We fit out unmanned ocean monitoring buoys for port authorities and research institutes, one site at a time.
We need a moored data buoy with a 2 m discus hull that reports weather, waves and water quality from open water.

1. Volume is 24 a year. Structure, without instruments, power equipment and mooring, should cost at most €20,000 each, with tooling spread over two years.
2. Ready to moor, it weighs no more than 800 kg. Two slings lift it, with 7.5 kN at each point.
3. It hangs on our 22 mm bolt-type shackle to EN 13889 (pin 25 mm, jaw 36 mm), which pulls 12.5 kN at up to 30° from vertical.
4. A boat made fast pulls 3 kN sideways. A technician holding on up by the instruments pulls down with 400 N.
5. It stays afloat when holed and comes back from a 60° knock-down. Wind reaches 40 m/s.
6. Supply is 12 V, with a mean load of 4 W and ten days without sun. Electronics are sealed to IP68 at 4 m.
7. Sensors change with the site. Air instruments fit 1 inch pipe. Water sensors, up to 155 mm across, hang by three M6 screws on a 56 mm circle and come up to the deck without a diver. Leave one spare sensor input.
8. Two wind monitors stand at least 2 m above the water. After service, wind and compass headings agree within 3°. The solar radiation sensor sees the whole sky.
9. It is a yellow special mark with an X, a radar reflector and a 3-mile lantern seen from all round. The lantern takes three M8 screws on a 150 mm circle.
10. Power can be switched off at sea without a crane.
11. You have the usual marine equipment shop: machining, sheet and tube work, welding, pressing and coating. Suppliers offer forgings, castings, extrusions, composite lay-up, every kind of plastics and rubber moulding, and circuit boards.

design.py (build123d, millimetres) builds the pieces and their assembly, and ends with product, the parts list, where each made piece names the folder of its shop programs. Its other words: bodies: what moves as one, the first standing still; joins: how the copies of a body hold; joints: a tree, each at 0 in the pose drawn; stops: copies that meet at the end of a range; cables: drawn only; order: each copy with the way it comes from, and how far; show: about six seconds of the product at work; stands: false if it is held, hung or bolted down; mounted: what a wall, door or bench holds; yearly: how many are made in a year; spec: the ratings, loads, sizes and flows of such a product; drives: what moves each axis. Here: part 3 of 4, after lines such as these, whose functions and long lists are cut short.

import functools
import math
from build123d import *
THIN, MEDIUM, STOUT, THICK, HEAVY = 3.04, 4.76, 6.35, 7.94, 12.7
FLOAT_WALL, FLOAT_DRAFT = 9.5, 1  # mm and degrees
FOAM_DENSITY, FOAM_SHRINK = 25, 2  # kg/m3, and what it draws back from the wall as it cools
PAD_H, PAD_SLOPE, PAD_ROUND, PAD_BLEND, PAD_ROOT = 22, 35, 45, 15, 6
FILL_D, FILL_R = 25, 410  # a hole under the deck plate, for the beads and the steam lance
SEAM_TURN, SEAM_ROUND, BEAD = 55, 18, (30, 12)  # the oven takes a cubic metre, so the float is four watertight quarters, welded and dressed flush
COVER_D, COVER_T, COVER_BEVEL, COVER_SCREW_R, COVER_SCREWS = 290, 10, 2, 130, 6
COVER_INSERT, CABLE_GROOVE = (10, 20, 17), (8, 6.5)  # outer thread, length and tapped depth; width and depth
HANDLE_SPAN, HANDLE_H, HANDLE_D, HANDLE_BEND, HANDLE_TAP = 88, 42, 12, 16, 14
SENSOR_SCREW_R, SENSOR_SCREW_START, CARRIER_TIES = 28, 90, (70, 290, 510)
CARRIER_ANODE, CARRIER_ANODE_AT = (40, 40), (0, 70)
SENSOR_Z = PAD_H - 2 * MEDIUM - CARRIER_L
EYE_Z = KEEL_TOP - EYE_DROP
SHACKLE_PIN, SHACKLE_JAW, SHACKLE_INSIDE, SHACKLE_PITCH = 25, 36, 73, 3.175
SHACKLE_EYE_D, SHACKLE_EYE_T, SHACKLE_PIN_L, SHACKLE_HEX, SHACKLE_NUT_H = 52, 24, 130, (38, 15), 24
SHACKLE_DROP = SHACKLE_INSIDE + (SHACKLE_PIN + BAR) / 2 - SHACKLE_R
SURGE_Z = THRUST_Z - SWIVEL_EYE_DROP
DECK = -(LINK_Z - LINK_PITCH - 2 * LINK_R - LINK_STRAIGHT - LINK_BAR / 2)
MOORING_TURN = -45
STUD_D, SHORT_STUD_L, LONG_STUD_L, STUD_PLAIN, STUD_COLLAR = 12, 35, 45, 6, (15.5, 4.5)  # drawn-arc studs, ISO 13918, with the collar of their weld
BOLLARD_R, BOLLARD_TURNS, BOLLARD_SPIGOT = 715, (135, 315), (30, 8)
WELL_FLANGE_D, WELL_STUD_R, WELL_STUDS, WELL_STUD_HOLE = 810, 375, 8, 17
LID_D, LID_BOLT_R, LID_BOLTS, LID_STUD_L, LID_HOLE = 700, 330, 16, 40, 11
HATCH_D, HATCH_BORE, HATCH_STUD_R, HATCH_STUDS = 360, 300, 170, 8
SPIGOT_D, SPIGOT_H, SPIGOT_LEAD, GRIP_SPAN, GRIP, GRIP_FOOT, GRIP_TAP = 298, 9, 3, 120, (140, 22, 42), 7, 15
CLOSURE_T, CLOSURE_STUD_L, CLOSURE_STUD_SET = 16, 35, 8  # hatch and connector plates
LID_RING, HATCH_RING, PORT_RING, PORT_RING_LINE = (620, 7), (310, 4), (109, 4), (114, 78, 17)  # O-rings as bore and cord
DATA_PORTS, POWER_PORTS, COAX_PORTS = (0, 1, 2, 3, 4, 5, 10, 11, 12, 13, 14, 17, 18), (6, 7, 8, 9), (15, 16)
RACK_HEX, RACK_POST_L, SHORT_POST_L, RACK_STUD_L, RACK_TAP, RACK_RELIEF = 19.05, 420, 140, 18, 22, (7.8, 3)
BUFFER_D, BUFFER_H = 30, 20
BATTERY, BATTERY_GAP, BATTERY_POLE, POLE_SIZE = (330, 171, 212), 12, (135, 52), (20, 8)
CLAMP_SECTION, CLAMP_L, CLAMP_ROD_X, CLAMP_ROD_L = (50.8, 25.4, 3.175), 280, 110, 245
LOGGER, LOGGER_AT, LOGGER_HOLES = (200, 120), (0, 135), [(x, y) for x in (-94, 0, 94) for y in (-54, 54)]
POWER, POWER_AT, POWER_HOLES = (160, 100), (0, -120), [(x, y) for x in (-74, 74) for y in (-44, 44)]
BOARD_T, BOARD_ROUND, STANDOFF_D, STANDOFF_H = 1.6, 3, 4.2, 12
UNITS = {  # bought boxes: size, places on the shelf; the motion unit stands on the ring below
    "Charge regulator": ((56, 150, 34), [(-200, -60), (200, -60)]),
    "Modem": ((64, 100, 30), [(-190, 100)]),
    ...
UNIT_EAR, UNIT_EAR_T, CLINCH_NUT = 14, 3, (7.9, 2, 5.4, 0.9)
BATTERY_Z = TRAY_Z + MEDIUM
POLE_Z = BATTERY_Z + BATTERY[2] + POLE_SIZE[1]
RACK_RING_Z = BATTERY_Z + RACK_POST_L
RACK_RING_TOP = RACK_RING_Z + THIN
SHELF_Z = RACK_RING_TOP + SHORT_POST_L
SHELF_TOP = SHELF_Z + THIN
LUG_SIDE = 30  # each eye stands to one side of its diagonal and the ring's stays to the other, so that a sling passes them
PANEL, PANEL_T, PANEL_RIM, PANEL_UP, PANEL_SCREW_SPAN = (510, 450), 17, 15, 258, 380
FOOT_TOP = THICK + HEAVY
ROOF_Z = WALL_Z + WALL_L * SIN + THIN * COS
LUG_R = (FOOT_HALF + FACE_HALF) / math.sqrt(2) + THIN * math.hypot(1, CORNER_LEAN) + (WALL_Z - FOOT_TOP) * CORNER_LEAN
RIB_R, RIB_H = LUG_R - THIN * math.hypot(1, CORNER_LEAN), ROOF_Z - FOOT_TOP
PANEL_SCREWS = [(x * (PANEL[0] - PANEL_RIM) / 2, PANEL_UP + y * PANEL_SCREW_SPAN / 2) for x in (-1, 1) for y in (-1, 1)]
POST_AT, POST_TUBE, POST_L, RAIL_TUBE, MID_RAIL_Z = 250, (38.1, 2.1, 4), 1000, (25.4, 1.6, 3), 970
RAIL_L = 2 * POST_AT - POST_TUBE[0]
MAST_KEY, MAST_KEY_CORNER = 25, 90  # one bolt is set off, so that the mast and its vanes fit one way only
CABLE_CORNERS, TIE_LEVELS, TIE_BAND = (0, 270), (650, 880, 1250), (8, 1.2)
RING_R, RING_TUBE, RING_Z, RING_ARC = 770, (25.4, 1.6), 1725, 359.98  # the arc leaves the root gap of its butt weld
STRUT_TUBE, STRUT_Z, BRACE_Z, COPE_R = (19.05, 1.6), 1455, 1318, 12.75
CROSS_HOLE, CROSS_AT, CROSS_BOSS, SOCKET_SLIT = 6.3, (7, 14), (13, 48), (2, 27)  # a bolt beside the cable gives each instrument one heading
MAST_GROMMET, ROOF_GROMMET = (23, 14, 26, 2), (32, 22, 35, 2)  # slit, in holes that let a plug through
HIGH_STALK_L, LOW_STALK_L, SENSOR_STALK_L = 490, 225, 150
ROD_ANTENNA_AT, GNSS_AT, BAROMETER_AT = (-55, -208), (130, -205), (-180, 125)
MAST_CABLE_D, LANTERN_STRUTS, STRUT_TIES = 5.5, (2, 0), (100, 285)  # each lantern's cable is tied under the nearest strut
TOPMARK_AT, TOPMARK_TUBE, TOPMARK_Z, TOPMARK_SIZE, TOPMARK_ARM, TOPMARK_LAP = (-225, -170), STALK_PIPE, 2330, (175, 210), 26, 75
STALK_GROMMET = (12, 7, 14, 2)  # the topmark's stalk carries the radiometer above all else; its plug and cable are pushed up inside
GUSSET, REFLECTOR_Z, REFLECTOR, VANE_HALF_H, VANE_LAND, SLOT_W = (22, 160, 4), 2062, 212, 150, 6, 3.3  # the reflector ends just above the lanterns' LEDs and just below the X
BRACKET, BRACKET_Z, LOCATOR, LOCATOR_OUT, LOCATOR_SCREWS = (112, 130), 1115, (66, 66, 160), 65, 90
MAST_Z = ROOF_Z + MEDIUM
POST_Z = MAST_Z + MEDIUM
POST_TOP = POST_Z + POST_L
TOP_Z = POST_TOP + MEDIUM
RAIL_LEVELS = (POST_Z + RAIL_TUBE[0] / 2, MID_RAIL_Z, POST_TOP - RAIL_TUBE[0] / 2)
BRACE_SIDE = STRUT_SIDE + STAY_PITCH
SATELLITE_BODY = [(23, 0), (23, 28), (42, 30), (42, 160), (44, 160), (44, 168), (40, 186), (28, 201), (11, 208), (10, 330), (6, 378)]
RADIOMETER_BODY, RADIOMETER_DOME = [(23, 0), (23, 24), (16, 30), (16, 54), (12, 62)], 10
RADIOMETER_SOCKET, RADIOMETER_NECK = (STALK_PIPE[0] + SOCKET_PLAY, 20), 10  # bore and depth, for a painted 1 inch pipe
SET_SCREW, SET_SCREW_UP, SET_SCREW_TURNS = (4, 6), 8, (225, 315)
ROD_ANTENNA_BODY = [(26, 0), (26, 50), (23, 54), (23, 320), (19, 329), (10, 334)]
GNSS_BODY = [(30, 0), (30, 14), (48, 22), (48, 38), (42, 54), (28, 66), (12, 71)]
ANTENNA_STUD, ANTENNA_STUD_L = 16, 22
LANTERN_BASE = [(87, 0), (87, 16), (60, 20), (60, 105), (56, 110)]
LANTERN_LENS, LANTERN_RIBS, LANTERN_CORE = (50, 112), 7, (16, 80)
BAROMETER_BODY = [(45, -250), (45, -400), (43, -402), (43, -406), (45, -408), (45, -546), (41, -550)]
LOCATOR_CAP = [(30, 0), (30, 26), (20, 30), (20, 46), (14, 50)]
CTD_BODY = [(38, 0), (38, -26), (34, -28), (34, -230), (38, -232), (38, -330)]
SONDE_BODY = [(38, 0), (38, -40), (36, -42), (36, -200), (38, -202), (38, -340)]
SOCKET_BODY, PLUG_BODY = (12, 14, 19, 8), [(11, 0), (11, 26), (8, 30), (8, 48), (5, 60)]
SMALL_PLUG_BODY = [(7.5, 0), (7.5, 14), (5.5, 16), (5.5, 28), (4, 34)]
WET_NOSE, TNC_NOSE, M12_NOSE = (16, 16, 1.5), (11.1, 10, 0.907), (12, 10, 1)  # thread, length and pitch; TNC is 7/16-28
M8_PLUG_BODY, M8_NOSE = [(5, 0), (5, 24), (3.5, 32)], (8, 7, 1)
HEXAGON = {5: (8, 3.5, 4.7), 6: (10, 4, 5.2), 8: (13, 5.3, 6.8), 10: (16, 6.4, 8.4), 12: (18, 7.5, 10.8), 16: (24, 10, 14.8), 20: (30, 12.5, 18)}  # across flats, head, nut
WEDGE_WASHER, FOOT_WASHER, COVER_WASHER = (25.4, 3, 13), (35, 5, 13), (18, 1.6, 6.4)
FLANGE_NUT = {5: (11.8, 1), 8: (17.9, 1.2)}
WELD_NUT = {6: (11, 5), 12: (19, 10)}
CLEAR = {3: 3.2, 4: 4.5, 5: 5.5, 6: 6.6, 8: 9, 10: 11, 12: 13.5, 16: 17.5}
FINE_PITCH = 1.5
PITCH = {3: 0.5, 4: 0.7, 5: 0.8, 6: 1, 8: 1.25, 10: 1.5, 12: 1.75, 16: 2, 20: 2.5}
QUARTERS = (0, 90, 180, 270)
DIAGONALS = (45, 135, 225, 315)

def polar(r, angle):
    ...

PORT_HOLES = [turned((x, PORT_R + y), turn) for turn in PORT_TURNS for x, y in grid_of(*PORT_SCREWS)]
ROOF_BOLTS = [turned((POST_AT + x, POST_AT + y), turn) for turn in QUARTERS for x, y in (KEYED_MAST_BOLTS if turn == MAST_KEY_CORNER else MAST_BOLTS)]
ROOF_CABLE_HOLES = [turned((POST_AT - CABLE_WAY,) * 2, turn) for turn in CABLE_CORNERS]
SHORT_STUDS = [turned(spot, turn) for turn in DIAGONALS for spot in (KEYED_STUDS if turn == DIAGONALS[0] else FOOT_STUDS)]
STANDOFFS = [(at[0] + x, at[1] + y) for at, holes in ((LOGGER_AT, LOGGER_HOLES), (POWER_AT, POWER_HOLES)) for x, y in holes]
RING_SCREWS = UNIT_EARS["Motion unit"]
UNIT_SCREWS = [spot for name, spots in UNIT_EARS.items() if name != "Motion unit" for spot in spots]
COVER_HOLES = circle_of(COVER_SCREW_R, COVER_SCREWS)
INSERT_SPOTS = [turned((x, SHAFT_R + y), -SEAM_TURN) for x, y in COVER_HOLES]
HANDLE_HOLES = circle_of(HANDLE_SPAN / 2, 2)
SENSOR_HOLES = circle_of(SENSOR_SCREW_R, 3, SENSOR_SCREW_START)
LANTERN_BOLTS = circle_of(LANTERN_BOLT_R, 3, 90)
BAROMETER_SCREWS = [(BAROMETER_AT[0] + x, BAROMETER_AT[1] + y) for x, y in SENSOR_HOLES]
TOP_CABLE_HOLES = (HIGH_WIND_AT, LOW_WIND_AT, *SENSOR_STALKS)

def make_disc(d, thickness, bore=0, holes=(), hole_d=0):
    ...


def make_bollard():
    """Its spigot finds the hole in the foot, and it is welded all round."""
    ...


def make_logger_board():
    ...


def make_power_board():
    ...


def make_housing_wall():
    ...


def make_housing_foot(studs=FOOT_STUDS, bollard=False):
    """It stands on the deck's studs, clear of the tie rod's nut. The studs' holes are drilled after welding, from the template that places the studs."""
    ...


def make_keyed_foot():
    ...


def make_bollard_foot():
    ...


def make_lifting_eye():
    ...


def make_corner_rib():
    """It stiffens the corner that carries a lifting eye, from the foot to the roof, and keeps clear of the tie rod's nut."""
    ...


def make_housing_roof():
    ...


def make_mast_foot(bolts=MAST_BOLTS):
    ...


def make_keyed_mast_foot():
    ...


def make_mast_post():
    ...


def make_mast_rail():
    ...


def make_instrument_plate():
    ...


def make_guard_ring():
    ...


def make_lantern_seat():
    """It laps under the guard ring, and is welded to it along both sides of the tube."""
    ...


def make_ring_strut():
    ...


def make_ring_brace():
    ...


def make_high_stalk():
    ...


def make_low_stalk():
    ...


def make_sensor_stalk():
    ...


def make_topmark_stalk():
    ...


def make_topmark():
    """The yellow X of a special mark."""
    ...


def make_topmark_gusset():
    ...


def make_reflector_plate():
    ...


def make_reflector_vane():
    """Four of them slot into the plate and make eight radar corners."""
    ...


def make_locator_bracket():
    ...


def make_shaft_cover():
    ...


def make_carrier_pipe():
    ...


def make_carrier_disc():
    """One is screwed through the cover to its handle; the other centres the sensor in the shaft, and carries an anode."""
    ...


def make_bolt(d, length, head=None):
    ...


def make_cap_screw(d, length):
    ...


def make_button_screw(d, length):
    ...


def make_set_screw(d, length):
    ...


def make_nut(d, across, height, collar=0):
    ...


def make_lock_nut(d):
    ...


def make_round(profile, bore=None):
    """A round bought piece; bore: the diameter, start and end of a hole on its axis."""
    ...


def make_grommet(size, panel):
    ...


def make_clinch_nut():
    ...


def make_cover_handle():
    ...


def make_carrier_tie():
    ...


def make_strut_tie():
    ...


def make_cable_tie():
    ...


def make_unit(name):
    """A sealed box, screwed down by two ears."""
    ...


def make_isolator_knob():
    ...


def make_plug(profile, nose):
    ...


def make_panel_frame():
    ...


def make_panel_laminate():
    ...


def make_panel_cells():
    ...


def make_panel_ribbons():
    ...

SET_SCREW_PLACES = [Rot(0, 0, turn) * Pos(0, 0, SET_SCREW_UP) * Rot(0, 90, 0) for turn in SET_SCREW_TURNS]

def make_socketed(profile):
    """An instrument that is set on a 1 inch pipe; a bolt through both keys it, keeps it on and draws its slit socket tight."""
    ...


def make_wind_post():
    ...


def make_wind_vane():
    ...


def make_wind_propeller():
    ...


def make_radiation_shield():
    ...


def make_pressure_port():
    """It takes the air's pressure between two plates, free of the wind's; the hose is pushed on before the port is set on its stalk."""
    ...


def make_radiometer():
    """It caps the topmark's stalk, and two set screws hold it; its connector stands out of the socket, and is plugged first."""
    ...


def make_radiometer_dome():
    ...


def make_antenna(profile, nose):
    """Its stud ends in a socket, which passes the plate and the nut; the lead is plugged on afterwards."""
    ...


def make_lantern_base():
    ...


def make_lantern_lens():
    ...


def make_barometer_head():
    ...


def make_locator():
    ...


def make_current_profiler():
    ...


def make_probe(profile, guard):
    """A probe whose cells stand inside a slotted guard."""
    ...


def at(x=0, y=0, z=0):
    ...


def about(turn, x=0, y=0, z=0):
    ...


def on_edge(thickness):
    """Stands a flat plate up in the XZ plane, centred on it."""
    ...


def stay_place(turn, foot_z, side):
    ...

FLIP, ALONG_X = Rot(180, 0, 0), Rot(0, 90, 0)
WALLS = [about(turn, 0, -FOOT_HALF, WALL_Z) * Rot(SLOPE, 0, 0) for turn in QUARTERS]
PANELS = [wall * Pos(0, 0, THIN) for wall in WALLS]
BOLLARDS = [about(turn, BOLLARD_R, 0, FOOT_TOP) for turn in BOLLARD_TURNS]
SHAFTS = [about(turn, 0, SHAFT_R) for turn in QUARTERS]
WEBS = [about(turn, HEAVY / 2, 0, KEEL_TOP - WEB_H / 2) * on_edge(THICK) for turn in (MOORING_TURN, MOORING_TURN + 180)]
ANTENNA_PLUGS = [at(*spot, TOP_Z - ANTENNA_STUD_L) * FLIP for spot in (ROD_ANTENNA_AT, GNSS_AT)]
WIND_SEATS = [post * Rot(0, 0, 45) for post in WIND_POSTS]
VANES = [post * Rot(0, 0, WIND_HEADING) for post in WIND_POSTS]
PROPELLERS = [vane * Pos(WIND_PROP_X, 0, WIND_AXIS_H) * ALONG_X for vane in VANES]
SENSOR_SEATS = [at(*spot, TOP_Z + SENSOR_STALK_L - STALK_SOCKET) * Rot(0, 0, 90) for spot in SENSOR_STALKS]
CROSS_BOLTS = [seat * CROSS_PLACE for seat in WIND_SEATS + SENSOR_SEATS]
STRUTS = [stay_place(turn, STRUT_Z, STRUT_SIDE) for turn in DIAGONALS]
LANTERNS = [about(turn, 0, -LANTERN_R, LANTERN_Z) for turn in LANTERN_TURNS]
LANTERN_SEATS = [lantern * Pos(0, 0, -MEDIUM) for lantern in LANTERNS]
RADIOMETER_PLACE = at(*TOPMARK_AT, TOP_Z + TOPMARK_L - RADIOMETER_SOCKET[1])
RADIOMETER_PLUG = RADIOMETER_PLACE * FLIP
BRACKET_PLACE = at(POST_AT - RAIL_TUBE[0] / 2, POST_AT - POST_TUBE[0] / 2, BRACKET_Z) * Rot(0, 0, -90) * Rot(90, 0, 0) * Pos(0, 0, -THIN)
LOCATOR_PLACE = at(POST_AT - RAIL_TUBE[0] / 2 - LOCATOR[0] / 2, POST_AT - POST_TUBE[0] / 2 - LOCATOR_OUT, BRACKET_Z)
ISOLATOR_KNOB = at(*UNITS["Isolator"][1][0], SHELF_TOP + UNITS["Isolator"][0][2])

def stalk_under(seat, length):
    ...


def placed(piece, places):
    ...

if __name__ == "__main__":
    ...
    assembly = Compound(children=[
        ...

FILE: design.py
        at(*LOGGER_AT, SHELF_Z + STANDOFF_H) * make_logger_board(),  # Logger board-1
        at(*POWER_AT, SHELF_Z + STANDOFF_H) * make_power_board(),  # Power board-1
        *placed(make_cap_screw(3, 8), [at(*spot, SHELF_Z + STANDOFF_H + BOARD_T) for spot in STANDOFFS]),  # Board screw
        *placed(make_unit("Charge regulator"), [at(*spot, SHELF_TOP) for spot in UNITS["Charge regulator"][1]]),  # Charge regulator
        at(*UNITS["Modem"][1][0], SHELF_TOP) * make_unit("Modem"),  # Modem-1
        at(*UNITS["Motion unit"][1][0], RACK_RING_TOP) * make_unit("Motion unit"),  # Motion unit-1
        at(*UNITS["Dryer"][1][0], SHELF_TOP) * make_unit("Dryer"),  # Dryer-1
        at(*UNITS["Isolator"][1][0], SHELF_TOP) * make_unit("Isolator"),  # Isolator-1
        ISOLATOR_KNOB * make_isolator_knob(),  # Isolator knob-1
        *placed(make_clinch_nut(), [at(*spot, z) * FLIP for spots, z in ((UNIT_SCREWS, SHELF_Z), (RING_SCREWS, RACK_RING_Z)) for spot in spots]),  # Shelf nut
        *placed(make_cap_screw(4, 10), [at(*spot, z + UNIT_EAR_T) for spots, z in ((UNIT_SCREWS, SHELF_TOP), (RING_SCREWS, RACK_RING_TOP)) for spot in spots]),  # Unit screw

        about(DIAGONALS[0], z=THICK) * make_keyed_foot(),  # Keyed foot-1
        about(DIAGONALS[2], z=THICK) * make_housing_foot(),  # Housing foot-1
        *placed(make_bollard_foot(), [about(turn, z=THICK) for turn in BOLLARD_TURNS]),  # Bollard foot
        *placed(make_bollard(), BOLLARDS),  # Bollard
        *placed(make_housing_wall(), WALLS),  # Housing wall
        *placed(make_lifting_eye(), [about(turn, LUG_R, LUG_SIDE, FOOT_TOP) * on_edge(THICK) for turn in DIAGONALS]),  # Lifting eye
        *placed(make_corner_rib(), [about(turn, RIB_R, 0, FOOT_TOP) * on_edge(THICK) for turn in DIAGONALS]),  # Corner rib
        at(z=ROOF_Z) * make_housing_roof(),  # Housing roof-1
        *placed(make_nut(12, *WELD_NUT[12]), [at(*spot, ROOF_Z) * FLIP for spot in ROOF_BOLTS]),  # Roof nut
        *placed(make_nut(6, *WELD_NUT[6]), [wall * Pos(*spot) * FLIP for wall in WALLS for spot in PANEL_SCREWS]),  # Panel nut
        *placed(make_disc(*FOOT_WASHER), [at(*spot, FOOT_TOP) for spot in SHORT_STUDS]),  # Foot washer
        *placed(make_lock_nut(12), [at(*spot, FOOT_TOP + FOOT_WASHER[1]) for spot in SHORT_STUDS]),  # Foot nut
        *placed(make_grommet(ROOF_GROMMET, MEDIUM), [at(*spot, ROOF_Z) for spot in ROOF_CABLE_HOLES]),  # Roof grommet
        *placed(make_panel_frame(), PANELS),  # Panel frame
        *placed(make_panel_laminate(), PANELS),  # Panel laminate
        *placed(make_panel_cells(), PANELS),  # Panel cells
        *placed(make_panel_ribbons(), PANELS),  # Panel ribbons
        *placed(make_button_screw(6, 25), [panel * Pos(*spot, PANEL_T - 2) for panel in PANELS for spot in PANEL_SCREWS]),  # Panel screw

        *placed(make_mast_foot(), [about(turn, POST_AT, POST_AT, MAST_Z) for turn in QUARTERS if turn != MAST_KEY_CORNER]),  # Mast foot
        about(MAST_KEY_CORNER, POST_AT, POST_AT, MAST_Z) * make_keyed_mast_foot(),  # Keyed mast foot-1
        *placed(make_disc(*WEDGE_WASHER), [at(*spot, POST_Z) for spot in ROOF_BOLTS]),  # Mast washer
        *placed(make_bolt(12, 25), [at(*spot, POST_Z + WEDGE_WASHER[1]) for spot in ROOF_BOLTS]),  # Mast bolt
        *placed(make_mast_post(), [about(turn, POST_AT, POST_AT, POST_Z) for turn in QUARTERS]),  # Mast post
        *placed(make_mast_rail(), [about(turn, POST_AT, RAIL_L / 2, z) * Rot(90, 0, 0) for z in RAIL_LEVELS for turn in QUARTERS]),  # Mast rail
        at(z=POST_TOP) * make_instrument_plate(),  # Instrument plate-1
        *placed(make_ring_strut(), STRUTS),  # Ring strut
        *placed(make_ring_brace(), [stay_place(turn, BRACE_Z, BRACE_SIDE) for turn in DIAGONALS]),  # Ring brace
        at(z=RING_Z) * make_guard_ring(),  # Guard ring-1
        *placed(make_lantern_seat(), LANTERN_SEATS),  # Lantern seat
        stalk_under(WIND_SEATS[0], HIGH_STALK_L) * make_high_stalk(),  # High stalk-1
        stalk_under(WIND_SEATS[1], LOW_STALK_L) * make_low_stalk(),  # Low stalk-1
        *placed(make_sensor_stalk(), [stalk_under(seat, SENSOR_STALK_L) for seat in SENSOR_SEATS]),  # Sensor stalk
        at(*TOPMARK_AT, TOP_Z) * make_topmark_stalk(),  # Topmark stalk-1
        *placed(make_topmark_gusset(), [at(*TOPMARK_AT, TOP_Z) * Rot(0, 0, turn) * Pos(TOPMARK_TUBE[0] / 2, 0) * on_edge(THIN) for turn in QUARTERS]),  # Topmark gusset
        at(*TOPMARK_AT, REFLECTOR_Z - THIN / 2) * make_reflector_plate(),  # Reflector plate-1
        *placed(make_reflector_vane(), [at(*TOPMARK_AT, REFLECTOR_Z) * Rot(0, 0, turn) * on_edge(THIN) for turn in DIAGONALS]),  # Reflector vane
        at(*TOPMARK_AT, TOPMARK_Z) * Pos(0, (TOPMARK_TUBE[0] + THIN) / 2) * on_edge(THIN) * make_topmark(),  # Topmark-1
        at(*TOPMARK_AT, POST_TOP) * make_grommet(STALK_GROMMET, MEDIUM),  # Stalk grommet-1
        *placed(make_grommet(MAST_GROMMET, MEDIUM), [at(*spot, POST_TOP) for spot in TOP_CABLE_HOLES] + LANTERN_SEATS),  # Mast grommet
        BRACKET_PLACE * make_locator_bracket(),  # Locator bracket-1
        *placed(make_cable_tie(), [about(turn, POST_AT, POST_AT, z) for turn in CABLE_CORNERS for z in TIE_LEVELS]),  # Cable tie
        *placed(make_strut_tie(), [STRUTS[k] * Pos(along - TIE_BAND[0] / 2, 0) * ALONG_X for k in LANTERN_STRUTS for along in STRUT_TIES]),  # Strut tie

        *placed(make_wind_post(), WIND_SEATS),  # Wind monitor post
        *placed(make_wind_vane(), VANES),  # Wind vane
        *placed(make_wind_propeller(), PROPELLERS),  # Wind propeller
        SENSOR_SEATS[0] * make_radiation_shield(),  # Radiation shield-1
        SENSOR_SEATS[1] * make_pressure_port(),  # Pressure port-1
        RADIOMETER_PLACE * make_radiometer(),  # Radiometer-1
        RADIOMETER_PLACE * Pos(0, 0, RADIOMETER_BODY[-1][1]) * make_radiometer_dome(),  # Radiometer dome-1
        RADIOMETER_PLUG * make_plug(M8_PLUG_BODY, M8_NOSE),  # Radiometer plug-1
        *placed(make_set_screw(*SET_SCREW), [RADIOMETER_PLACE * place * Pos(0, 0, TOPMARK_TUBE[0] / 2 + SET_SCREW[1]) for place in SET_SCREW_PLACES]),  # Radiometer screw
        SENSOR_SEATS[2] * make_socketed(SATELLITE_BODY),  # Satellite antenna-1
        *placed(make_cap_screw(6, 60), [bolt * Pos(0, 0, CROSS_BOSS[1] / 2) for bolt in CROSS_BOLTS]),  # Cross bolt
        *placed(make_lock_nut(6), [bolt * FLIP * Pos(0, 0, CROSS_BOSS[1] / 2) for bolt in CROSS_BOLTS]),  # Cross nut
        at(*ROD_ANTENNA_AT, TOP_Z) * make_antenna(ROD_ANTENNA_BODY, TNC_NOSE),  # Rod antenna-1
        at(*GNSS_AT, TOP_Z) * make_antenna(GNSS_BODY, M12_NOSE),  # Position antenna-1
        ANTENNA_PLUGS[1] * make_plug(SMALL_PLUG_BODY, M12_NOSE),  # Position plug-1
        *placed(make_nut(ANTENNA_STUD, HEXAGON[16][0], HEXAGON[16][2]), [at(*spot, POST_TOP) * FLIP for spot in (ROD_ANTENNA_AT, GNSS_AT)]),  # Antenna nut
        *placed(make_lantern_base(), LANTERNS),  # Lantern base
        *placed(make_lantern_lens(), [lantern * Pos(0, 0, LANTERN_BASE[-1][1]) for lantern in LANTERNS]),  # Lantern lens
        *placed(make_disc(2 * LANTERN_CORE[0], LANTERN_CORE[1]), [lantern * Pos(0, 0, LANTERN_BASE[-1][1]) for lantern in LANTERNS]),  # Lantern LED
        *placed(make_cap_screw(8, 16), [seat * Pos(*spot) * FLIP for seat in LANTERN_SEATS for spot in LANTERN_BOLTS]),  # Lantern screw
        at(*BAROMETER_AT, POST_TOP) * make_barometer_head(),  # Barometer head-1
        at(*BAROMETER_AT, POST_TOP) * make_round(BAROMETER_BODY),  # Barometer body-1
        LOCATOR_PLACE * make_locator(),  # Locator-1
        LOCATOR_PLACE * Pos(0, 0, LOCATOR[2] / 2) * make_round(LOCATOR_CAP),  # Locator cap-1
        *placed(make_cap_screw(6, 16), [at(*spot, TOP_Z) for spot in BAROMETER_SCREWS]),  # Barometer screw
        *placed(make_cap_screw(6, 12), [BRACKET_PLACE * Pos(LOCATOR_OUT, side * LOCATOR_SCREWS / 2) * FLIP for side in (-1, 1)]),  # Locator screw

        *placed(make_shaft_cover(), [shaft * Pos(0, 0, PAD_H) for shaft in SHAFTS]),  # Shaft cover
        *placed(make_disc(*COVER_WASHER), [shaft * Pos(*spot, PAD_H + COVER_T) for shaft in SHAFTS for spot in COVER_HOLES]),  # Cover washer
        *placed(make_button_screw(6, 25), [shaft * Pos(*spot, PAD_H + COVER_T + COVER_WASHER[1]) for shaft in SHAFTS for spot in COVER_HOLES]),  # Cover screw
        *placed(make_cover_handle(), [shaft * Pos(0, 0, PAD_H + COVER_T) for shaft in SHAFTS]),  # Cover handle
        *placed(make_cap_screw(6, 25), [shaft * Pos(*spot, PAD_H - MEDIUM) * FLIP for shaft in SHAFTS for spot in HANDLE_HOLES]),  # Carrier screw
        *placed(make_disc(*CARRIER_ANODE, CLEAR[6]), [shaft * Pos(*CARRIER_ANODE_AT, SENSOR_Z + MEDIUM) for shaft in SHAFTS]),  # Carrier anode
        *placed(make_cap_screw(6, 55), [shaft * Pos(*CARRIER_ANODE_AT, SENSOR_Z + MEDIUM + CARRIER_ANODE[1]) for shaft in SHAFTS]),  # Carrier bolt
        *placed(make_lock_nut(6), [shaft * Pos(*CARRIER_ANODE_AT, SENSOR_Z) * FLIP for shaft in SHAFTS]),  # Carrier nut
        *placed(make_carrier_tie(), [shaft * Pos(0, 0, SENSOR_Z + up) for shaft in SHAFTS for up in CARRIER_TIES]),  # Carrier tie
        *placed(make_carrier_disc(), [shaft * Pos(0, 0, z) for z in (SENSOR_Z, PAD_H - MEDIUM) for shaft in SHAFTS]),  # Carrier disc
        *placed(make_carrier_pipe(), [shaft * Pos(0, 0, SENSOR_Z + MEDIUM) for shaft in SHAFTS]),  # Carrier pipe
        *placed(make_cap_screw(6, 16), [shaft * Pos(*spot, SENSOR_Z + MEDIUM) for shaft in SHAFTS for spot in SENSOR_HOLES]),  # Sensor screw
        SHAFTS[0] * Pos(0, 0, SENSOR_Z) * make_current_profiler(),  # Current profiler-1
        SHAFTS[2] * Pos(0, 0, SENSOR_Z) * make_probe(CTD_BODY, 90),  # Salinity probe-1
        *placed(make_probe(SONDE_BODY, 130), [shaft * Pos(0, 0, SENSOR_Z) for shaft in SHAFTS[1::2]]),  # Optical sonde
    ])


# The product


def copies(name, count=1, first=1):
    return [f"{name}-{k}" for k in range(first, first + count)]


def made(name, material, finish, **more):
    return {name: {"folder": name.lower().replace(" ", "_"), "material": material, "finish": finish, **more}}


def bought(name, what, material, finish, grams, *threads, **more):
    return {name: {"bought": what, "material": material, "finish": finish, "grams": grams, **({"threads": list(threads)} if threads else {}), **more}}


def fastener(name, standard):
    return {name: {"bought": standard, "material": STAINLESS, "finish": "stainless steel"}}


def thread(male, d, start, end, pitch=None, spot=(0, 0)):
    start, end = ([*spot, z] if isinstance(z, (int, float)) else list(z) for z in (start, end))
    return {"male": male, "d": d, "pitch": pitch or PITCH[d], "from": start, "to": end}


def tapped(d, spots, start, end):
    return [thread(False, d, start, end, spot=spot) for spot in spots]


def unit(name, what, finish, grams):
    return bought(name, what, "aluminium", finish, grams)


def socket(name, what, grams, nose):
    return bought(name, what, STAINLESS, "stainless steel", grams, FITTING_THREAD, thread(True, nose[0], SOCKET_BODY[3], SOCKET_BODY[3] + nose[1], nose[2]))


def plug(name, what, grams, nose):
    return bought(name, what, "brass and neoprene", BLACK, grams, thread(False, nose[0], 0, nose[1], nose[2]))


def antenna(name, what, grams, nose):
    return bought(name, what, "ASA", WHITE, grams, thread(True, ANTENNA_STUD, 0, -ANTENNA_STUD_L), thread(True, nose[0], -ANTENNA_STUD_L, -ANTENNA_STUD_L - nose[1], nose[2]))


def o_ring(name, ring):
    return {name: {"bought": "ORING {}x{}".format(*ring), "material": "rubber EPDM", "finish": "black rubber"}}


STAINLESS, YELLOW, GALVANISED = "stainless steel 316", "#f2b705 paint", "zinc steel"
WHITE, BLACK = "#f4f4f0 plastic", "#15161a plastic"
FITTING_THREAD = thread(True, SOCKET_BODY[0], 0, -SOCKET_BODY[1], FINE_PITCH)
HUNG_THREADS = tapped(6, SENSOR_HOLES, 0, -14)
WIND_MONITOR = "marine wind monitor, propeller and vane, 0 to 60 m/s, pulse and potentiometer, 3 to 15 V"
SOLAR_PANEL = "framed marine solar panel 18 V 30 W, 510 x 450 x 17"
SWIVEL = "forged bow and eye mooring swivel 22 mm, 3.25 t, galvanised"
LANTERN = "LED marine lantern with flasher, sync wire and daylight switch, yellow, 3 nautical miles, 12 V 1 W"
RADIOMETER = "miniature thermopile pyranometer with M8 socket, for a 1 inch pipe, RS-485, 12 V 0.1 W"
BAROMETER = "barometer module with hose barb, RS-485, 12 V 0.1 W"
BEACON = "satellite locator beacon with its own cells"
ISOLATOR = "sealed battery isolator switch, ignition protected, 4 poles, two of them early-make late-break, with negative links, 32 A"

PIECES = {}

for entry in (
    made("Float quarter", "HDPE", "#f2b705 plastic", threads=tapped(COVER_INSERT[0], INSERT_SPOTS, PAD_H, PAD_H - FLOAT_WALL)),  # pigmented and UV-stabilised
    bought("Foam filling", f"beads of expandable polystyrene resin, pre-expanded to {FOAM_DENSITY} kg/m3, poured in and fused by steam", "expanded polystyrene", "#d9d9d2 plastic", FOAM_DENSITY * 371),  # 371 litres
    bought("Seam bead", "HDPE welding rod 4 mm, laid by the extrusion welder and dressed flush", "HDPE", "#f2b705 plastic", 320),
    bought("Fill plug", f"flush spin-weld plug {FILL_D} for polyethylene tanks", "HDPE", "#f2b705 plastic", 4),
    bought("Cover insert", "closed-end threaded insert M6 in M10 x 20, A4, with sealant", STAINLESS, "stainless steel", 8, thread(True, COVER_INSERT[0], 0, -COVER_INSERT[1]), thread(False, 6, 0, -COVER_INSERT[2])),
    *(made(name, STAINLESS, "stainless steel") for name in ("Mooring plate", "Eye cheek", "Cross web", "Ballast tray", "Leg", "Foot pad", "Base plate", "Rod sleeve", "Tie rod", "Carrier disc", "Carrier pipe")),
    *(made(name, STAINLESS, YELLOW) for name in (
        "Deck plate", "Housing foot", "Keyed foot", "Bollard foot", "Housing wall", "Lifting eye", "Corner rib", "Housing roof", "Mast foot", "Keyed mast foot", "Mast post", "Mast rail", "Instrument plate",
        "Ring strut", "Ring brace", "Guard ring", "High stalk", "Low stalk", "Sensor stalk", "Topmark stalk", "Topmark gusset", "Reflector plate", "Reflector vane", "Topmark", "Locator bracket")),
    *(made(name, "aluminium 5052-H32", YELLOW) for name in ("Well shell", "Well floor", "Well flange", "Rack guide")),
    made("Ballast disc", "cast iron", "#23262b paint"),
    made("Eye bush", "phenolic laminate", "#5a3a22 plastic"),
    made("Well seat", "acetal (POM)", WHITE),
    *(made(name, "acetal (POM)", BLACK) for name in ("Hatch", "Connector plate")),
    made("Bollard", STAINLESS, "#15161a paint"),
    *(made(name, "aluminium 5052-H32", "aluminium") for name in ("Battery tray", "Rack shelf", "Rack ring")),
    *(made(name, "aluminium 6061-T6", "aluminium") for name in ("Lid", "Battery clamp")),
    *(made(name, "aluminium 6061-T6", "aluminium", threads=[thread(True, 10, -RACK_RELIEF[1], -RACK_STUD_L), thread(False, 10, length, length - RACK_TAP)]) for name, length in (("Rack post", RACK_POST_L), ("Short post", SHORT_POST_L))),
    *(made(name, "FR4", "green") for name in ("Logger board", "Power board")),
    made("Shaft cover", "HDPE", WHITE),
    made("Lantern seat", STAINLESS, YELLOW),
    bought("Riding chain", "open link mooring chain 19 mm with end link, galvanised", "steel", GALVANISED, 2260),
    bought("Shackle", "forged bolt-type D shackle 22 mm, 6.5 t, EN 13889, galvanised", "steel", GALVANISED, 1100),
    bought("Shackle bolt", "shackle bolt 25 x 130, 1 inch UNC, with a cross hole, galvanised", "steel", GALVANISED, 630, thread(True, SHACKLE_PIN, 50 - SHACKLE_PIN_L, -SHACKLE_PIN_L, SHACKLE_PITCH)),
    bought("Split pin", "opened split pin ISO1234 6.3 x 40, in 25 mm pin, A4", STAINLESS, "stainless steel", 12, set=True),
    bought("Shackle nut", "all-metal lock nut 1 inch UNC, galvanised", "steel", GALVANISED, 140, thread(False, SHACKLE_PIN, 0, SHACKLE_NUT_H, SHACKLE_PITCH)),
    bought("Swivel bow", SWIVEL, "steel", GALVANISED, 1400),
    bought("Swivel eye", SWIVEL, "steel", GALVANISED, 1150),
    bought("Anode", "zinc disc anode 90 x 30, cast round a steel sleeve", "zinc", "zinc", 1340),
    bought("Well anode", "weld-on aluminium anode 150 x 60 x 25 with an aluminium strap", "aluminium", "aluminium", 550),
    *(bought(name, f"drawn-arc weld stud ISO 13918 PD M12 x {length}, A4", STAINLESS, "stainless steel", grams, thread(True, STUD_D, STUD_PLAIN, length)) for name, length, grams in (("Short stud", SHORT_STUD_L, 28), ("Long stud", LONG_STUD_L, 36))),
    o_ring("Lid seal", LID_RING), o_ring("Hatch seal", HATCH_RING),
    bought("Connector seal", "O-ring {} x {}, laid in an oblong groove".format(*PORT_RING), "rubber EPDM", "black rubber", 5),
    bought("Mast washer", "wedge-locking washer pair M12, wide, A4", STAINLESS, "stainless steel", 9),
    bought("Well insulator", "insulating shoulder washer for M12", "acetal (POM)", WHITE, 2),
    bought("Lid insulator", "insulating shoulder washer for M8", "acetal (POM)", WHITE, 1),
    *(bought(name, f"flange lock nut DIN 6926 M{d}, A4", STAINLESS, "stainless steel", grams, thread(False, d, 0, FLANGE_NUT[d][1] + HEXAGON[d][2] + 0.3 * d)) for name, d, grams in (("Lid nut", 8, 8), ("Closure nut", 5, 2))),
    bought("Hatch grip", f"bridge handle {GRIP_SPAN}, counterbored for M6", "PA6-GF30", BLACK, 55),
    bought("Cover handle", f"bow handle {HANDLE_D} x {HANDLE_SPAN}, tapped M6, A4", STAINLESS, "stainless steel", 125, *tapped(6, HANDLE_HOLES, 0, HANDLE_TAP)),
    bought("Carrier anode", "zinc anode 40 x 40, cast round a steel sleeve", "zinc", "zinc", 350),
    bought("Carrier tie", "cable tie 8 x 200, UV black", "PA6", BLACK, 2, flexible=True),
    bought("Roof nut", "hexagon weld nut DIN 929 M12, A4", STAINLESS, "stainless steel", 14, thread(False, 12, 0, WELD_NUT[12][1])),
    bought("Panel nut", "hexagon weld nut DIN 929 M6, A4", STAINLESS, "stainless steel", 3, thread(False, 6, 0, WELD_NUT[6][1])),
    bought("Relief valve", "pressure relief vent M12 x 1.5 with O-ring, 0.2 bar", STAINLESS, "stainless steel", 45, FITTING_THREAD),
    bought("Battery vent", "non-return vent M12 x 1.5 with O-ring, flame arrester and hose barb, 0.02 bar", STAINLESS, "stainless steel", 45, FITTING_THREAD),
    bought("Purge valve", "capped purge and sampling valve M12 x 1.5 with O-ring", STAINLESS, "stainless steel", 35, FITTING_THREAD),
    socket("Bulkhead socket", "wet-mate bulkhead connector M12 x 1.5, 4 poles, keyed, with O-ring and tails, 5 A", 45, WET_NOSE),
    socket("Power socket", "wet-mate bulkhead connector M12 x 1.5, 2 poles, keyed, with O-ring and tails, 10 A", 45, WET_NOSE),
    socket("Coax socket", "TNC bulkhead jack M12 x 1.5, 50 ohm, to 3 GHz, IP68, with O-ring and an LMR-195 tail to an SMA plug", 40, TNC_NOSE),
    plug("Cable plug", "wet-mate cable plug, 4 poles, keyed, with locking sleeve, 5 A", 25, WET_NOSE),
    plug("Power plug", "wet-mate cable plug, 2 poles, keyed, with locking sleeve, 10 A", 25, WET_NOSE),
    plug("Coax plug", "TNC cable plug, 50 ohm, IP68, with boot", 18, TNC_NOSE),
    plug("Position plug", "M12 cable plug, 4 poles, A-coded, IP68", 15, M12_NOSE),
    plug("Radiometer plug", "moulded M8 cable plug, 4 poles, A-coded, IP68", 6, M8_NOSE),
    bought("Rack foot", "rubber buffer 30 x 20, tapped M10", "rubber", "black rubber", 35, thread(False, 10, BUFFER_H, 4)),
    bought("Rack buffer", "rubber buffer 30 x 20, stud M10", "rubber", "black rubber", 40, thread(True, 10, 0, -RACK_STUD_L)),
    bought("Battery", "sealed gel battery 12 V 100 Ah, with central degassing", "lead and ABS", "#8d9196 plastic", 31000, *tapped(8, [(side * BATTERY_POLE[0], BATTERY_POLE[1]) for side in (-1, 1)], POLE_Z - BATTERY_Z, POLE_Z - BATTERY_Z - 14)),
    bought("Battery fuse", "battery terminal fuse 10 A with M8 lug", "copper", "#c0281e plastic", 35),
    bought("Battery lug", "ring terminal M8, 4 mm2", "copper", "tin", 8),
    bought("Leak sensor", "self-adhesive water leak sensor with two probes", "ABS", WHITE, 20),
    bought("Shelf grommet", "cable grommet 25 x 17 for 3 mm sheet", "rubber EPDM", "black rubber", 3),
    bought("Roof grommet", "slit cable grommet 32 x 22 for 5 mm sheet", "rubber EPDM", "black rubber", 5),
    unit("Charge regulator", "solar charge regulator 12 V 10 A, common negative, with low-voltage cut-off", "#1d2f55 paint", 230),
    unit("Modem", "satellite and cellular modem, RS-232, 12 V 8 W peak", "#9aa0a6 paint", 250),
    unit("Motion unit", "wave and heading sensor with gyroscopes, accelerometers and compass, 12 V 0.5 W", "#c8551b paint", 150),
    unit("Dryer", "canister of desiccant and hydrogen catalyst", "aluminium", 400),
    unit("Isolator", ISOLATOR, BLACK, 180),
    bought("Isolator knob", ISOLATOR, "PA6", "#c0281e plastic", 20),
    bought("Panel frame", SOLAR_PANEL, "aluminium", "#17181c paint", 700),
    bought("Panel laminate", SOLAR_PANEL, "glass laminate", WHITE, 2100),
    bought("Panel cells", SOLAR_PANEL, "silicon", "#1c3566 plastic", 60),
    bought("Panel ribbons", SOLAR_PANEL, "tinned copper", "#d5dde6 paint", 10),
    bought("Foot washer", "heavy washer DIN 6340 M12, for oversize holes, A4", STAINLESS, "stainless steel", 33),
    bought("Cover washer", "large washer ISO 7093 M6, A4", STAINLESS, "stainless steel", 3),
    bought("Mast grommet", "slit cable grommet 23 x 14 for 5 mm sheet", "rubber EPDM", "black rubber", 3),
    bought("Stalk grommet", "slit cable grommet 12 x 7 for 5 mm sheet", "rubber EPDM", "black rubber", 1),
    bought("Cable tie", "cable tie 8 x 300, UV black", "PA6", BLACK, 3, flexible=True),
    bought("Strut tie", "cable tie 8 x 200, UV black", "PA6", BLACK, 2, flexible=True),
    bought("Wind monitor post", WIND_MONITOR, "ASA", "#1c2233 plastic", 480),
    bought("Wind vane", WIND_MONITOR, "ASA", WHITE, 450),
    bought("Wind propeller", WIND_MONITOR, "PP", BLACK, 70),
    bought("Radiation shield", "air temperature and humidity probe in a plate shield, RS-485, 12 V 0.1 W", "ASA", WHITE, 600),
    bought("Pressure port", "two-plate static pressure port with water-repellent filter and hose barb, for a 1 inch pipe", "ASA", WHITE, 260),
    bought("Radiometer", RADIOMETER, "aluminium", "white paint", 130, thread(True, M8_NOSE[0], 0, -M8_NOSE[1], M8_NOSE[2]), *(
        thread(False, SET_SCREW[0], *((*polar(r, turn), SET_SCREW_UP) for r in (RADIOMETER_BODY[0][0], RADIOMETER_SOCKET[0] / 2))) for turn in SET_SCREW_TURNS)),
    bought("Radiometer dome", RADIOMETER, "glass", "clear", 5),
    bought("Satellite antenna", "satellite antenna with whip, 50 ohm, for a 1 inch pipe", "ASA", "#f2b705 plastic", 700),
    antenna("Rod antenna", "marine cellular antenna, 50 ohm, stud M16 with TNC jack", 350, TNC_NOSE),
    antenna("Position antenna", "GNSS receiver in a dome, stud M16 with M12 socket, RS-485, 12 V 0.4 W", 200, M12_NOSE),
    bought("Lantern base", LANTERN, "PC", "#8d9196 plastic", 1300, *tapped(8, LANTERN_BOLTS, 0, 14)),
    bought("Lantern lens", LANTERN, "PC", "clear", 250),
    bought("Lantern LED", LANTERN, "aluminium", "white", 60),
    bought("Barometer head", BAROMETER, "acetal", "#23252b plastic", 1200, *HUNG_THREADS),
    bought("Barometer body", BAROMETER, "acetal", WHITE, 1500),
    bought("Locator", BEACON, "ASA", WHITE, 800, *(thread(False, 6, (LOCATOR[0] / 2, 0, z), (LOCATOR[0] / 2 - 12, 0, z)) for z in (-LOCATOR_SCREWS / 2, LOCATOR_SCREWS / 2))),
    bought("Locator cap", BEACON, "ASA", BLACK, 80),
    bought("Current profiler", "acoustic current profiler 600 kHz, RS-485, 12 V 1 W", "acetal", "#1f4f9e plastic", 5500, *HUNG_THREADS),
    bought("Salinity probe", "conductivity, temperature and depth probe, RS-485, 12 V 0.2 W", "titanium", "#8f949a paint", 2200, *HUNG_THREADS),
    bought("Optical sonde", "optical water quality sonde, RS-485, 12 V 0.3 W", "acetal", BLACK, 1800, *HUNG_THREADS),
    *(fastener(*pair) for pair in {
        "Ballast bolt": "ISO4017 M16x100", "Ballast nut": "ISO7040 M16", "Anode bolt": "ISO4017 M10x80", "Anode nut": "ISO7040 M10", "Rod washer": "ISO7089 M20", "Rod nut": "ISO7040 M20",
        "Lid stud": f"ROD M8x{LID_STUD_L}", "Closure stud": f"ROD M5x{CLOSURE_STUD_L}", "Grip screw": "ISO4762 M6x20", "Clamp rod": f"ROD M8x{CLAMP_ROD_L}", "Clamp nut": "ISO7040 M8", "Pole screw": "ISO4762 M8x12",
        "Standoff": f"STANDOFF M3x{STANDOFF_H}", "Board screw": "ISO4762 M3x8", "Shelf nut": "CLINCH M4", "Unit screw": "ISO4762 M4x10", "Foot nut": "ISO7040 M12",
        "Well washer": "ISO7089 M12", "Well nut": "ISO7040 M12", "Panel screw": "ISO7380 M6x25",
        "Mast bolt": "ISO4017 M12x25", "Cross bolt": "ISO4762 M6x60", "Cross nut": "ISO7040 M6", "Antenna nut": "ISO4032 M16", "Lantern screw": "ISO4762 M8x16", "Radiometer screw": "ISO4026 M{}x{}".format(*SET_SCREW), "Barometer screw": "ISO4762 M6x16", "Locator screw": "ISO4762 M6x12", "Cover screw": "ISO7380 M6x25",
        "Carrier screw": "ISO4762 M6x25", "Carrier bolt": "ISO4762 M6x55", "Carrier nut": "ISO7040 M6", "Sensor screw": "ISO4762 M6x16"}.items()),
):
    PIECES.update(entry)


def joined(kind, first, second):
    """Pairs two lists of copies in turn; the shorter one starts over."""
    return [[first[k % len(first)], second[k % len(second)], kind] for k in range(max(len(first), len(second)))]


def each_of(names, times):
    return [name for name in names for _ in range(times)]


def shifted(names, by=1):
    return names[by:] + names[:by]


LEGS, SHELLS, POSTS, WALL_COPIES = (copies(name, 4) for name in ("Leg", "Float quarter", "Mast post", "Housing wall"))
FEET, MAST_FEET = ["Keyed foot-1", "Bollard foot-1", "Housing foot-1", "Bollard foot-2"], ["Mast foot-1", "Keyed mast foot-1", "Mast foot-2", "Mast foot-3"]
STALKS = ["High stalk-1", "Low stalk-1", *copies("Sensor stalk", 3), "Topmark stalk-1"]
FOOT_RAILS, TOP_RAILS, RIBS = copies("Mast rail", 4), copies("Mast rail", 4, 9), copies("Corner rib", 4)
STUDS = copies("Short stud", len(SHORT_STUDS)) + copies("Long stud", WELL_STUDS)
PLATE_GROMMETS = [*copies("Mast grommet", len(TOP_CABLE_HOLES)), "Stalk grommet-1"]

JOINS = [
    # TIG welds
    *joined("weld", copies("Cross web", 2) + copies("Eye cheek", 2) + ["Ballast tray-1", "Leg-1", "Leg-3"], ["Mooring plate-1"]),
    *joined("weld", copies("Cross web", 2), ["Leg-4", "Leg-2"]),
    *joined("weld", copies("Cross web", 2), ["Ballast tray-1"]),
    *joined("weld", LEGS, copies("Foot pad", 4)),
    *joined("weld", LEGS, ["Base plate-1"]),
    *joined("weld", ["Well floor-1", "Well flange-1", *copies("Rack guide", 4)], ["Well shell-1"]),
    ["Well anode-1", "Well floor-1", "weld"],
    *joined("weld", copies("Bollard", 2), copies("Bollard foot", 2)),
    *joined("weld", WALL_COPIES, shifted(WALL_COPIES)),
    *joined("weld", WALL_COPIES, shifted(FEET, 3)),
    *joined("weld", WALL_COPIES, shifted(FEET, 2)),
    *joined("weld", copies("Lifting eye", 4) + RIBS, FEET),
    *joined("weld", copies("Lifting eye", 4) + RIBS, shifted(WALL_COPIES)),
    *joined("weld", WALL_COPIES + RIBS + copies("Roof nut", 8), ["Housing roof-1"]),
    *joined("weld", copies("Panel nut", 16), each_of(WALL_COPIES, 4)),
    *joined("weld", POSTS + FOOT_RAILS + shifted(FOOT_RAILS), MAST_FEET),
    *joined("weld", copies("Mast rail", 12), POSTS),
    *joined("weld", copies("Mast rail", 12), shifted(POSTS, 3)),
    *joined("weld", POSTS + TOP_RAILS + STALKS + copies("Topmark gusset", 4), ["Instrument plate-1"]),
    *joined("weld", copies("Ring strut", 4) + copies("Ring brace", 4), POSTS),
    *joined("weld", copies("Ring strut", 4) + copies("Ring brace", 4) + copies("Lantern seat", 2), ["Guard ring-1"]),
    *joined("weld", copies("Topmark gusset", 4) + copies("Reflector vane", 4) + ["Reflector plate-1", "Topmark-1"], ["Topmark stalk-1"]),
    ["Locator bracket-1", "Mast post-1", "weld"],
    *joined("weld", copies("Carrier disc", 8), copies("Carrier pipe", 4)),
    # Drawn-arc stud welds, over the studs' whole section
    *joined("weld", STUDS, ["Deck plate-1"]),
    # Extrusion welds and spin welds
    *joined("weld", copies("Seam bead", 4), SHELLS),
    *joined("weld", copies("Seam bead", 4), shifted(SHELLS, 3)),
    *joined("weld", copies("Fill plug", 4), SHELLS),
    *joined("glue", copies("Eye bush", 2), shifted(copies("Eye cheek", 2))),  # epoxy
    ["Leak sensor-1", "Battery tray-1", "glue"],
    # Stud lock, which also keeps the sea out of the aluminium threads
    *joined("glue", copies("Lid stud", LID_BOLTS), ["Well flange-1"]),
    *joined("glue", copies("Closure stud", len(PORT_HOLES) + HATCH_STUDS), ["Lid-1"]),
    # A panel comes laminated and bedded in its frame
    *joined("glue", copies("Panel frame", 4) + copies("Panel cells", 4), copies("Panel laminate", 4)),
    *joined("glue", copies("Panel ribbons", 4), copies("Panel cells", 4)),
    ["Radiometer dome-1", "Radiometer-1", "glue"],  # it comes bonded on by the instrument's maker, with neutral silicone
    *joined("glue", copies("Lantern lens", 2) + copies("Lantern LED", 2), copies("Lantern base", 2)),  # a lantern comes sealed by its maker
    *joined("press", copies("Standoff", len(STANDOFFS)) + copies("Shelf nut", len(UNIT_SCREWS)), ["Rack shelf-1"]),  # they are clinched into the sheet
    *joined("press", copies("Shelf nut", len(RING_SCREWS), len(UNIT_SCREWS) + 1), ["Rack ring-1"]),
    *joined("snap", copies("Shelf grommet", 6), each_of(["Rack shelf-1", "Rack ring-1"], 3)),  # the grommets are buttoned in
    *joined("snap", copies("Roof grommet", 2), ["Housing roof-1"]),
    *joined("snap", PLATE_GROMMETS, ["Instrument plate-1"]),
    *joined("snap", copies("Mast grommet", 2, 6), copies("Lantern seat", 2)),
    *joined("tie", copies("Strut tie", 4), each_of([f"Ring strut-{k + 1}" for k in LANTERN_STRUTS], 2)),
    *joined("tie", copies("Cable tie", 6), each_of(["Mast post-1", "Mast post-4"], 3)),
    *joined("tie", copies("Carrier tie", 12), each_of(copies("Carrier pipe", 4), 3)),
]

UP, DOWN = (0, 0, 1), (0, 0, -1)


def outward(turn, rise=0):
    return (*polar(1, turn), rise)


def put(names, way=None, travel=0, **more):
    return {"put": [names] if isinstance(names, str) else list(names), **({"from": list(way), "travel": travel} if way else {}), **more}


def one_by_one(names, ways, travel):
    return [put(name, way, travel) for name, way in zip(names, ways)]


def axis_of(place, sign=1):
    return tuple(sign * v for v in Plane(place).z_dir)


def moves(*steps):
    return [[v * length for v in way] for way, length in steps]


PIN_AXIS, BOW_AXIS = outward(MOORING_TURN), outward(MOORING_TURN + 90)
WALL_NORMALS = [axis_of(wall) for wall in WALLS]


def threaded_shackle(name, z):
    """A shackle is rolled onto its side, and one eye is passed through the ring."""
    return put(name, turn={"at": [0, 0, DECK + z - SHACKLE_DROP], "axis": list(BOW_AXIS), "angle": 90}, path=moves((DOWN, 14), (PIN_AXIS, -220)))


def shaft_steps(k, sensor):
    return [
        {"group": f"carrier {k + 1}", "steps": [
            put(f"Carrier pipe-{k + 1}"), put(f"Carrier disc-{k + 1}", DOWN, 30), put(f"Carrier disc-{k + 5}", UP, 30),
            put(sensor, DOWN, 30), *(put(f"Sensor screw-{3 * k + n + 1}", path=moves((UP, 30), (outward(90 * k + SENSOR_SCREW_START + 120 * n), 100))) for n in range(3)),
            put(f"Carrier anode-{k + 1}", outward(90 * k + 90), 100), put(f"Carrier bolt-{k + 1}", path=moves((UP, 70), (outward(90 * k + 90), 100))),
            put(f"Carrier nut-{k + 1}", path=moves((DOWN, 20), (outward(90 * k + 90), 100))), put(copies("Carrier tie", 3, 3 * k + 1), in_place="tied"),
            put(f"Shaft cover-{k + 1}", UP, 30), put(f"Cover handle-{k + 1}", UP, 30),
            *(put(f"Carrier screw-{2 * k + n + 1}", path=moves((DOWN, 40), (outward(90 * k + 180 * n), 130))) for n in range(2))]},
        put(f"@carrier {k + 1}", UP, 1000),
        *(put(copies(name, COVER_SCREWS, COVER_SCREWS * k + 1), path=moves((UP, 80), (outward(90 * k + 90), 500))) for name in ("Cover washer", "Cover screw")),  # 2 N m, on plastic
    ]


def foot_steps(name):
    """The inner ones come in through the nearest opening, and the outer ones from above."""
    inner = [put(f"{name}-{4 * k + n + 1}", path=moves((UP, 45), (outward(90 * k + 270 - 90 * n), 130), (outward(90 * k + 90 * n), 600))) for k in range(4) for n in range(2)]
    return [*inner, put([f"{name}-{4 * k + n}" for k in range(4) for n in (3, 4)], UP, 600)]


ORDER = [
    {"group": "base", "steps": [
        put("Mooring plate-1"), *one_by_one(copies("Eye cheek", 2) + copies("Cross web", 2), (PIN_AXIS, outward(MOORING_TURN + 180)) * 2, 40), put("Ballast tray-1", UP, 40),
        *one_by_one(LEGS, map(outward, DIAGONALS), 40), put(copies("Foot pad", 4), DOWN, 40), put("Base plate-1", UP, 40)]},
    put("@base"),
    *(put(name, UP, 420) for name in copies("Ballast disc", 2)),
    put(copies("Ballast bolt", 4), UP, 400), put(copies("Ballast nut", 4), DOWN, 320),
    *one_by_one(copies("Anode", 4), [axis_of(web, sign) for web in WEBS for sign in (1, -1)], 600),
    *one_by_one(copies("Anode bolt", 2), [axis_of(web) for web in WEBS], 600),
    *one_by_one(copies("Anode nut", 2), [axis_of(web, -1) for web in WEBS], 600),
    put(copies("Tie rod", 4), UP, 100), put(copies("Rod washer", 4), DOWN, 700), put(copies("Rod nut", 4), DOWN, 700), put(copies("Rod sleeve", 4), UP, 820),
    *({"group": f"quarter {k + 1}", "steps": [
        put(SHELLS[k]), put(copies("Cover insert", COVER_SCREWS, COVER_SCREWS * k + 1), UP, 40), put(f"Foam filling-{k + 1}", in_place="poured"), put(f"Fill plug-{k + 1}", UP, 40)]} for k in range(4)),
    {"group": "float", "steps": [
        put("@quarter 1"), *(put(f"@quarter {k + 1}", outward(SEAM_TURN + 45 + 90 * k), 1000) for k in (1, 2, 3)), put(copies("Seam bead", 4), in_place="poured")]},
    put("@float", UP, 820),
    {"group": "deck", "steps": [put("Deck plate-1"), put(STUDS, UP, 50)]},
    put("@deck", UP, 60), put(copies("Rod washer", 4, 5), UP, 60), put(copies("Rod nut", 4, 5), UP, 60), put("Well seat-1", UP, 60),  # the rods' nuts take 120 N m, with anti-seize
    {"group": "well", "steps": [put("Well shell-1"), put(copies("Rack guide", 4), UP, 780), put("Well floor-1", DOWN, 40), put("Well anode-1", DOWN, 40), put("Well flange-1", UP, 40)]},
    put("@well", UP, 840), *(put(copies(name, WELL_STUDS), UP, 60) for name in ("Well insulator", "Well washer", "Well nut")),
    {"group": "shelf", "steps": [
        put("Rack shelf-1"), put(copies("Standoff", len(STANDOFFS)) + copies("Shelf nut", len(UNIT_SCREWS)), DOWN, 20), put(copies("Shelf grommet", 3), UP, 20), put(["Logger board-1", "Power board-1"], UP, 40), put(copies("Board screw", len(STANDOFFS)), UP, 20),
        put([*copies("Charge regulator", 2), "Modem-1", "Dryer-1"], UP, 40), put(["Isolator-1", "Isolator knob-1"], UP, 40), put(copies("Unit screw", len(UNIT_SCREWS)), UP, 100)]},
    {"group": "ring", "steps": [
        put("Rack ring-1"), put(copies("Shelf nut", len(RING_SCREWS), len(UNIT_SCREWS) + 1), DOWN, 20), put(copies("Shelf grommet", 3, 4), UP, 20),
        put("Motion unit-1", UP, 40), put(copies("Unit screw", len(RING_SCREWS), len(UNIT_SCREWS) + 1), UP, 60)]},
    {"group": "rack", "steps": [
        put("Battery tray-1"), put(copies("Rack post", 4), UP, 60), put(copies("Rack foot", 4), DOWN, 30), put("Leak sensor-1", outward(270), 150),
        put(copies("Battery", 2), UP, 470), put("Battery clamp-1", UP, 270), put(copies("Clamp rod", 2), UP, 490), put(copies("Clamp nut", 2), DOWN, 40), put(copies("Clamp nut", 2, 3), UP, 270),
        put(copies("Battery fuse", 2) + copies("Battery lug", 2), UP, 270), put(copies("Pole screw", 4), UP, 270),
        put("@ring", UP, 40), put(copies("Short post", 4), UP, 80), put("@shelf", UP, 40), put(copies("Short post", 4, 5), UP, 120), put(copies("Rack buffer", 4), UP, 40)]},
    put(copies("Lid stud", LID_BOLTS), UP, 60), put("@rack", UP, 850), put("Lid seal-1", UP, 60),
    {"group": "lid", "steps": [
        put("Lid-1"), put(copies("Closure stud", len(PORT_HOLES) + HATCH_STUDS), UP, 40), put(["Hatch seal-1", *copies("Connector seal", 4)], UP, 40),
        put(copies("Connector plate", 4), UP, 40), put(copies("Closure nut", len(PORT_HOLES)), UP, 40),
        put([*copies("Bulkhead socket", len(DATA_PORTS)), *copies("Power socket", 4), *copies("Coax socket", 2), *copies("Battery vent", 2), "Relief valve-1", *copies("Purge valve", 2)], UP, 60)]},
    put("@lid", UP, 60), put(copies("Lid insulator", LID_BOLTS), UP, 80), put(copies("Lid nut", LID_BOLTS), UP, 80),
    put(copies("Cable plug", len(DATA_PORTS)) + copies("Power plug", 4) + copies("Coax plug", 2), UP, 80),
    {"group": "roof", "steps": [put("Housing roof-1"), put(copies("Roof nut", 8), DOWN, 20)]},
    *({"group": f"wall {k + 1}", "steps": [put(WALL_COPIES[k]), put(copies("Panel nut", 4, 4 * k + 1), axis_of(WALLS[k], -1), 300)]} for k in range(4)),
    {"group": "housing", "steps": [
        put(FEET), *(put(f"@wall {k + 1}", outward(90 * k - 60, 1), 600) for k in range(4)), *one_by_one(copies("Lifting eye", 4), [outward(turn, 1) for turn in DIAGONALS], 200),
        *(put(rib, path=moves((outward(turn), -200), (UP, 500))) for rib, turn in zip(RIBS, DIAGONALS)), put("@roof", UP, 40), put(copies("Bollard", 2), UP, 260)]},
    put("@housing", UP, 250),
    *foot_steps("Foot washer"), *foot_steps("Foot nut"), put(copies("Roof grommet", 2), UP, 30),
    {"group": "mast", "steps": [
        put(MAST_FEET), put(POSTS, UP, 40), *one_by_one(copies("Mast rail", 12), [outward(turn) for turn in QUARTERS] * 3, 80), put("Locator bracket-1", outward(0), 80), put("Instrument plate-1", UP, 40),
        *one_by_one(copies("Ring strut", 4) + copies("Ring brace", 4), [outward(turn) for turn in DIAGONALS] * 2, 600), put("Guard ring-1", UP, 60), put(copies("Lantern seat", 2), DOWN, 60),
        put(STALKS, UP, 300), put(copies("Topmark gusset", 4), UP, 850), put("Reflector plate-1", UP, 360), *one_by_one(copies("Reflector vane", 4), map(outward, DIAGONALS), 1000), put("Topmark-1", UP, 200)]},
    {"group": "painted mast", "steps": [
        put("@mast"), *(put(name, path=moves((DOWN, 60), ((-x / 2, -y / 2, 0), 1), (DOWN, 1000))) for name, (x, y) in zip(PLATE_GROMMETS, (*TOP_CABLE_HOLES, TOPMARK_AT))), put(copies("Mast grommet", 2, 6), DOWN, 1050),
        put(["Barometer head-1", "Barometer body-1"], path=moves((DOWN, 40), (outward(-35), 220), (DOWN, 1000))), put(copies("Barometer screw", 3), UP, 900)]},
    put("@painted mast", UP, 60),
    put(copies("Mast washer", 8), UP, 60), put(copies("Mast bolt", 8), UP, 60),
    put(["Locator-1", "Locator cap-1"], path=moves((outward(180), 100), (outward(90), 300))), put(copies("Locator screw", 2), outward(0), 100),
    put(copies("Lantern base", 2) + copies("Lantern lens", 2) + copies("Lantern LED", 2), UP, 900), put(copies("Lantern screw", 6), DOWN, 60),
    put(["Rod antenna-1", "Position antenna-1"], UP, 900), put(copies("Antenna nut", 2), DOWN, 60), put(["Coax plug-3", "Position plug-1"], DOWN, 60),
    put(["Radiation shield-1", "Pressure port-1", "Satellite antenna-1"], UP, 800),
    {"group": "radiometer", "steps": [put("Radiometer plug-1"), put(["Radiometer-1", "Radiometer dome-1"], UP, 20)]},
    put("@radiometer", UP, 120), *one_by_one(copies("Radiometer screw", len(SET_SCREW_TURNS)), map(outward, SET_SCREW_TURNS), 60),
    *(put([f"Wind monitor post-{k}", f"Wind vane-{k}", f"Wind propeller-{k}"], UP, 800) for k in (2, 1)),
    *one_by_one(copies("Cross bolt", 5), map(axis_of, CROSS_BOLTS), 70), *one_by_one(copies("Cross nut", 5), [axis_of(bolt, -1) for bolt in CROSS_BOLTS], 20),
    put(copies("Cable tie", 6) + copies("Strut tie", 4), in_place="tied"),
    *(step for k, sensor in enumerate(("Current profiler-1", "Optical sonde-1", "Salinity probe-1", "Optical sonde-2")) for step in shaft_steps(k, sensor)),
    # The tails are plugged in and the isolator is turned on through the hatch, which then goes in by the front opening
    {"group": "hatch", "steps": [put("Hatch-1"), put("Hatch grip-1", UP, 40), put(copies("Grip screw", 2), UP, 60)]},
    put("@hatch", path=moves((UP, 110), (outward(270), 1200))), put(copies("Closure nut", HATCH_STUDS, len(PORT_HOLES) + 1), path=moves((UP, 100), (outward(270), 1200))),
    *(step for k, normal in enumerate(WALL_NORMALS) for step in (
        put([f"Panel {part}-{k + 1}" for part in ("frame", "laminate", "cells", "ribbons")], normal, 200), put(copies("Panel screw", 4, 4 * k + 1), normal, 60))),
    *one_by_one(copies("Eye bush", 2), (outward(MOORING_TURN + 180), PIN_AXIS), 100),
    {"group": "tail", "steps": [put(["Swivel bow-1", "Swivel eye-1"]), threaded_shackle("Shackle-1", EYE_Z)]},
    put("@tail", DOWN, 200), put("Shackle bolt-1", PIN_AXIS, 150), put("Shackle nut-1", outward(MOORING_TURN + 180), 60), put("Split pin-1", UP, 40),
    {"group": "chain", "steps": [put("Riding chain-1"), threaded_shackle("Shackle-2", SURGE_Z)]},
    put("@chain", DOWN, 100), put("Shackle bolt-2", PIN_AXIS, 150), put("Shackle nut-2", outward(MOORING_TURN + 180), 60), put("Split pin-2", UP, 40),
]


def put_in(steps):
    return [name for step in steps for name in (put_in(step["steps"]) if "group" in step else step["put"]) if not name.startswith("@")]


BODIES = {
    "chain": ["Riding chain-1"],
    "lower shackle": ["Shackle-2", "Shackle bolt-2", "Shackle nut-2", "Split pin-2"],
    "swivel eye": ["Swivel eye-1"],
    "swivel bow": ["Swivel bow-1"],
    "tail shackle": ["Shackle-1", "Shackle bolt-1", "Shackle nut-1", "Split pin-1"],
    "high vane": ["Wind vane-1"], "high propeller": ["Wind propeller-1"],
    "low vane": ["Wind vane-2"], "low propeller": ["Wind propeller-2"],
    "isolator knob": ["Isolator knob-1"],
}
BODIES["buoy"] = [name for name in put_in(ORDER) if not any(name in body for body in BODIES.values())]


def hinge(name, on, body, place, axis, **more):
    return {"name": name, "type": "hinge", "on": on, "moves": body, "at": list(place.position), "axis": list(axis), **more}
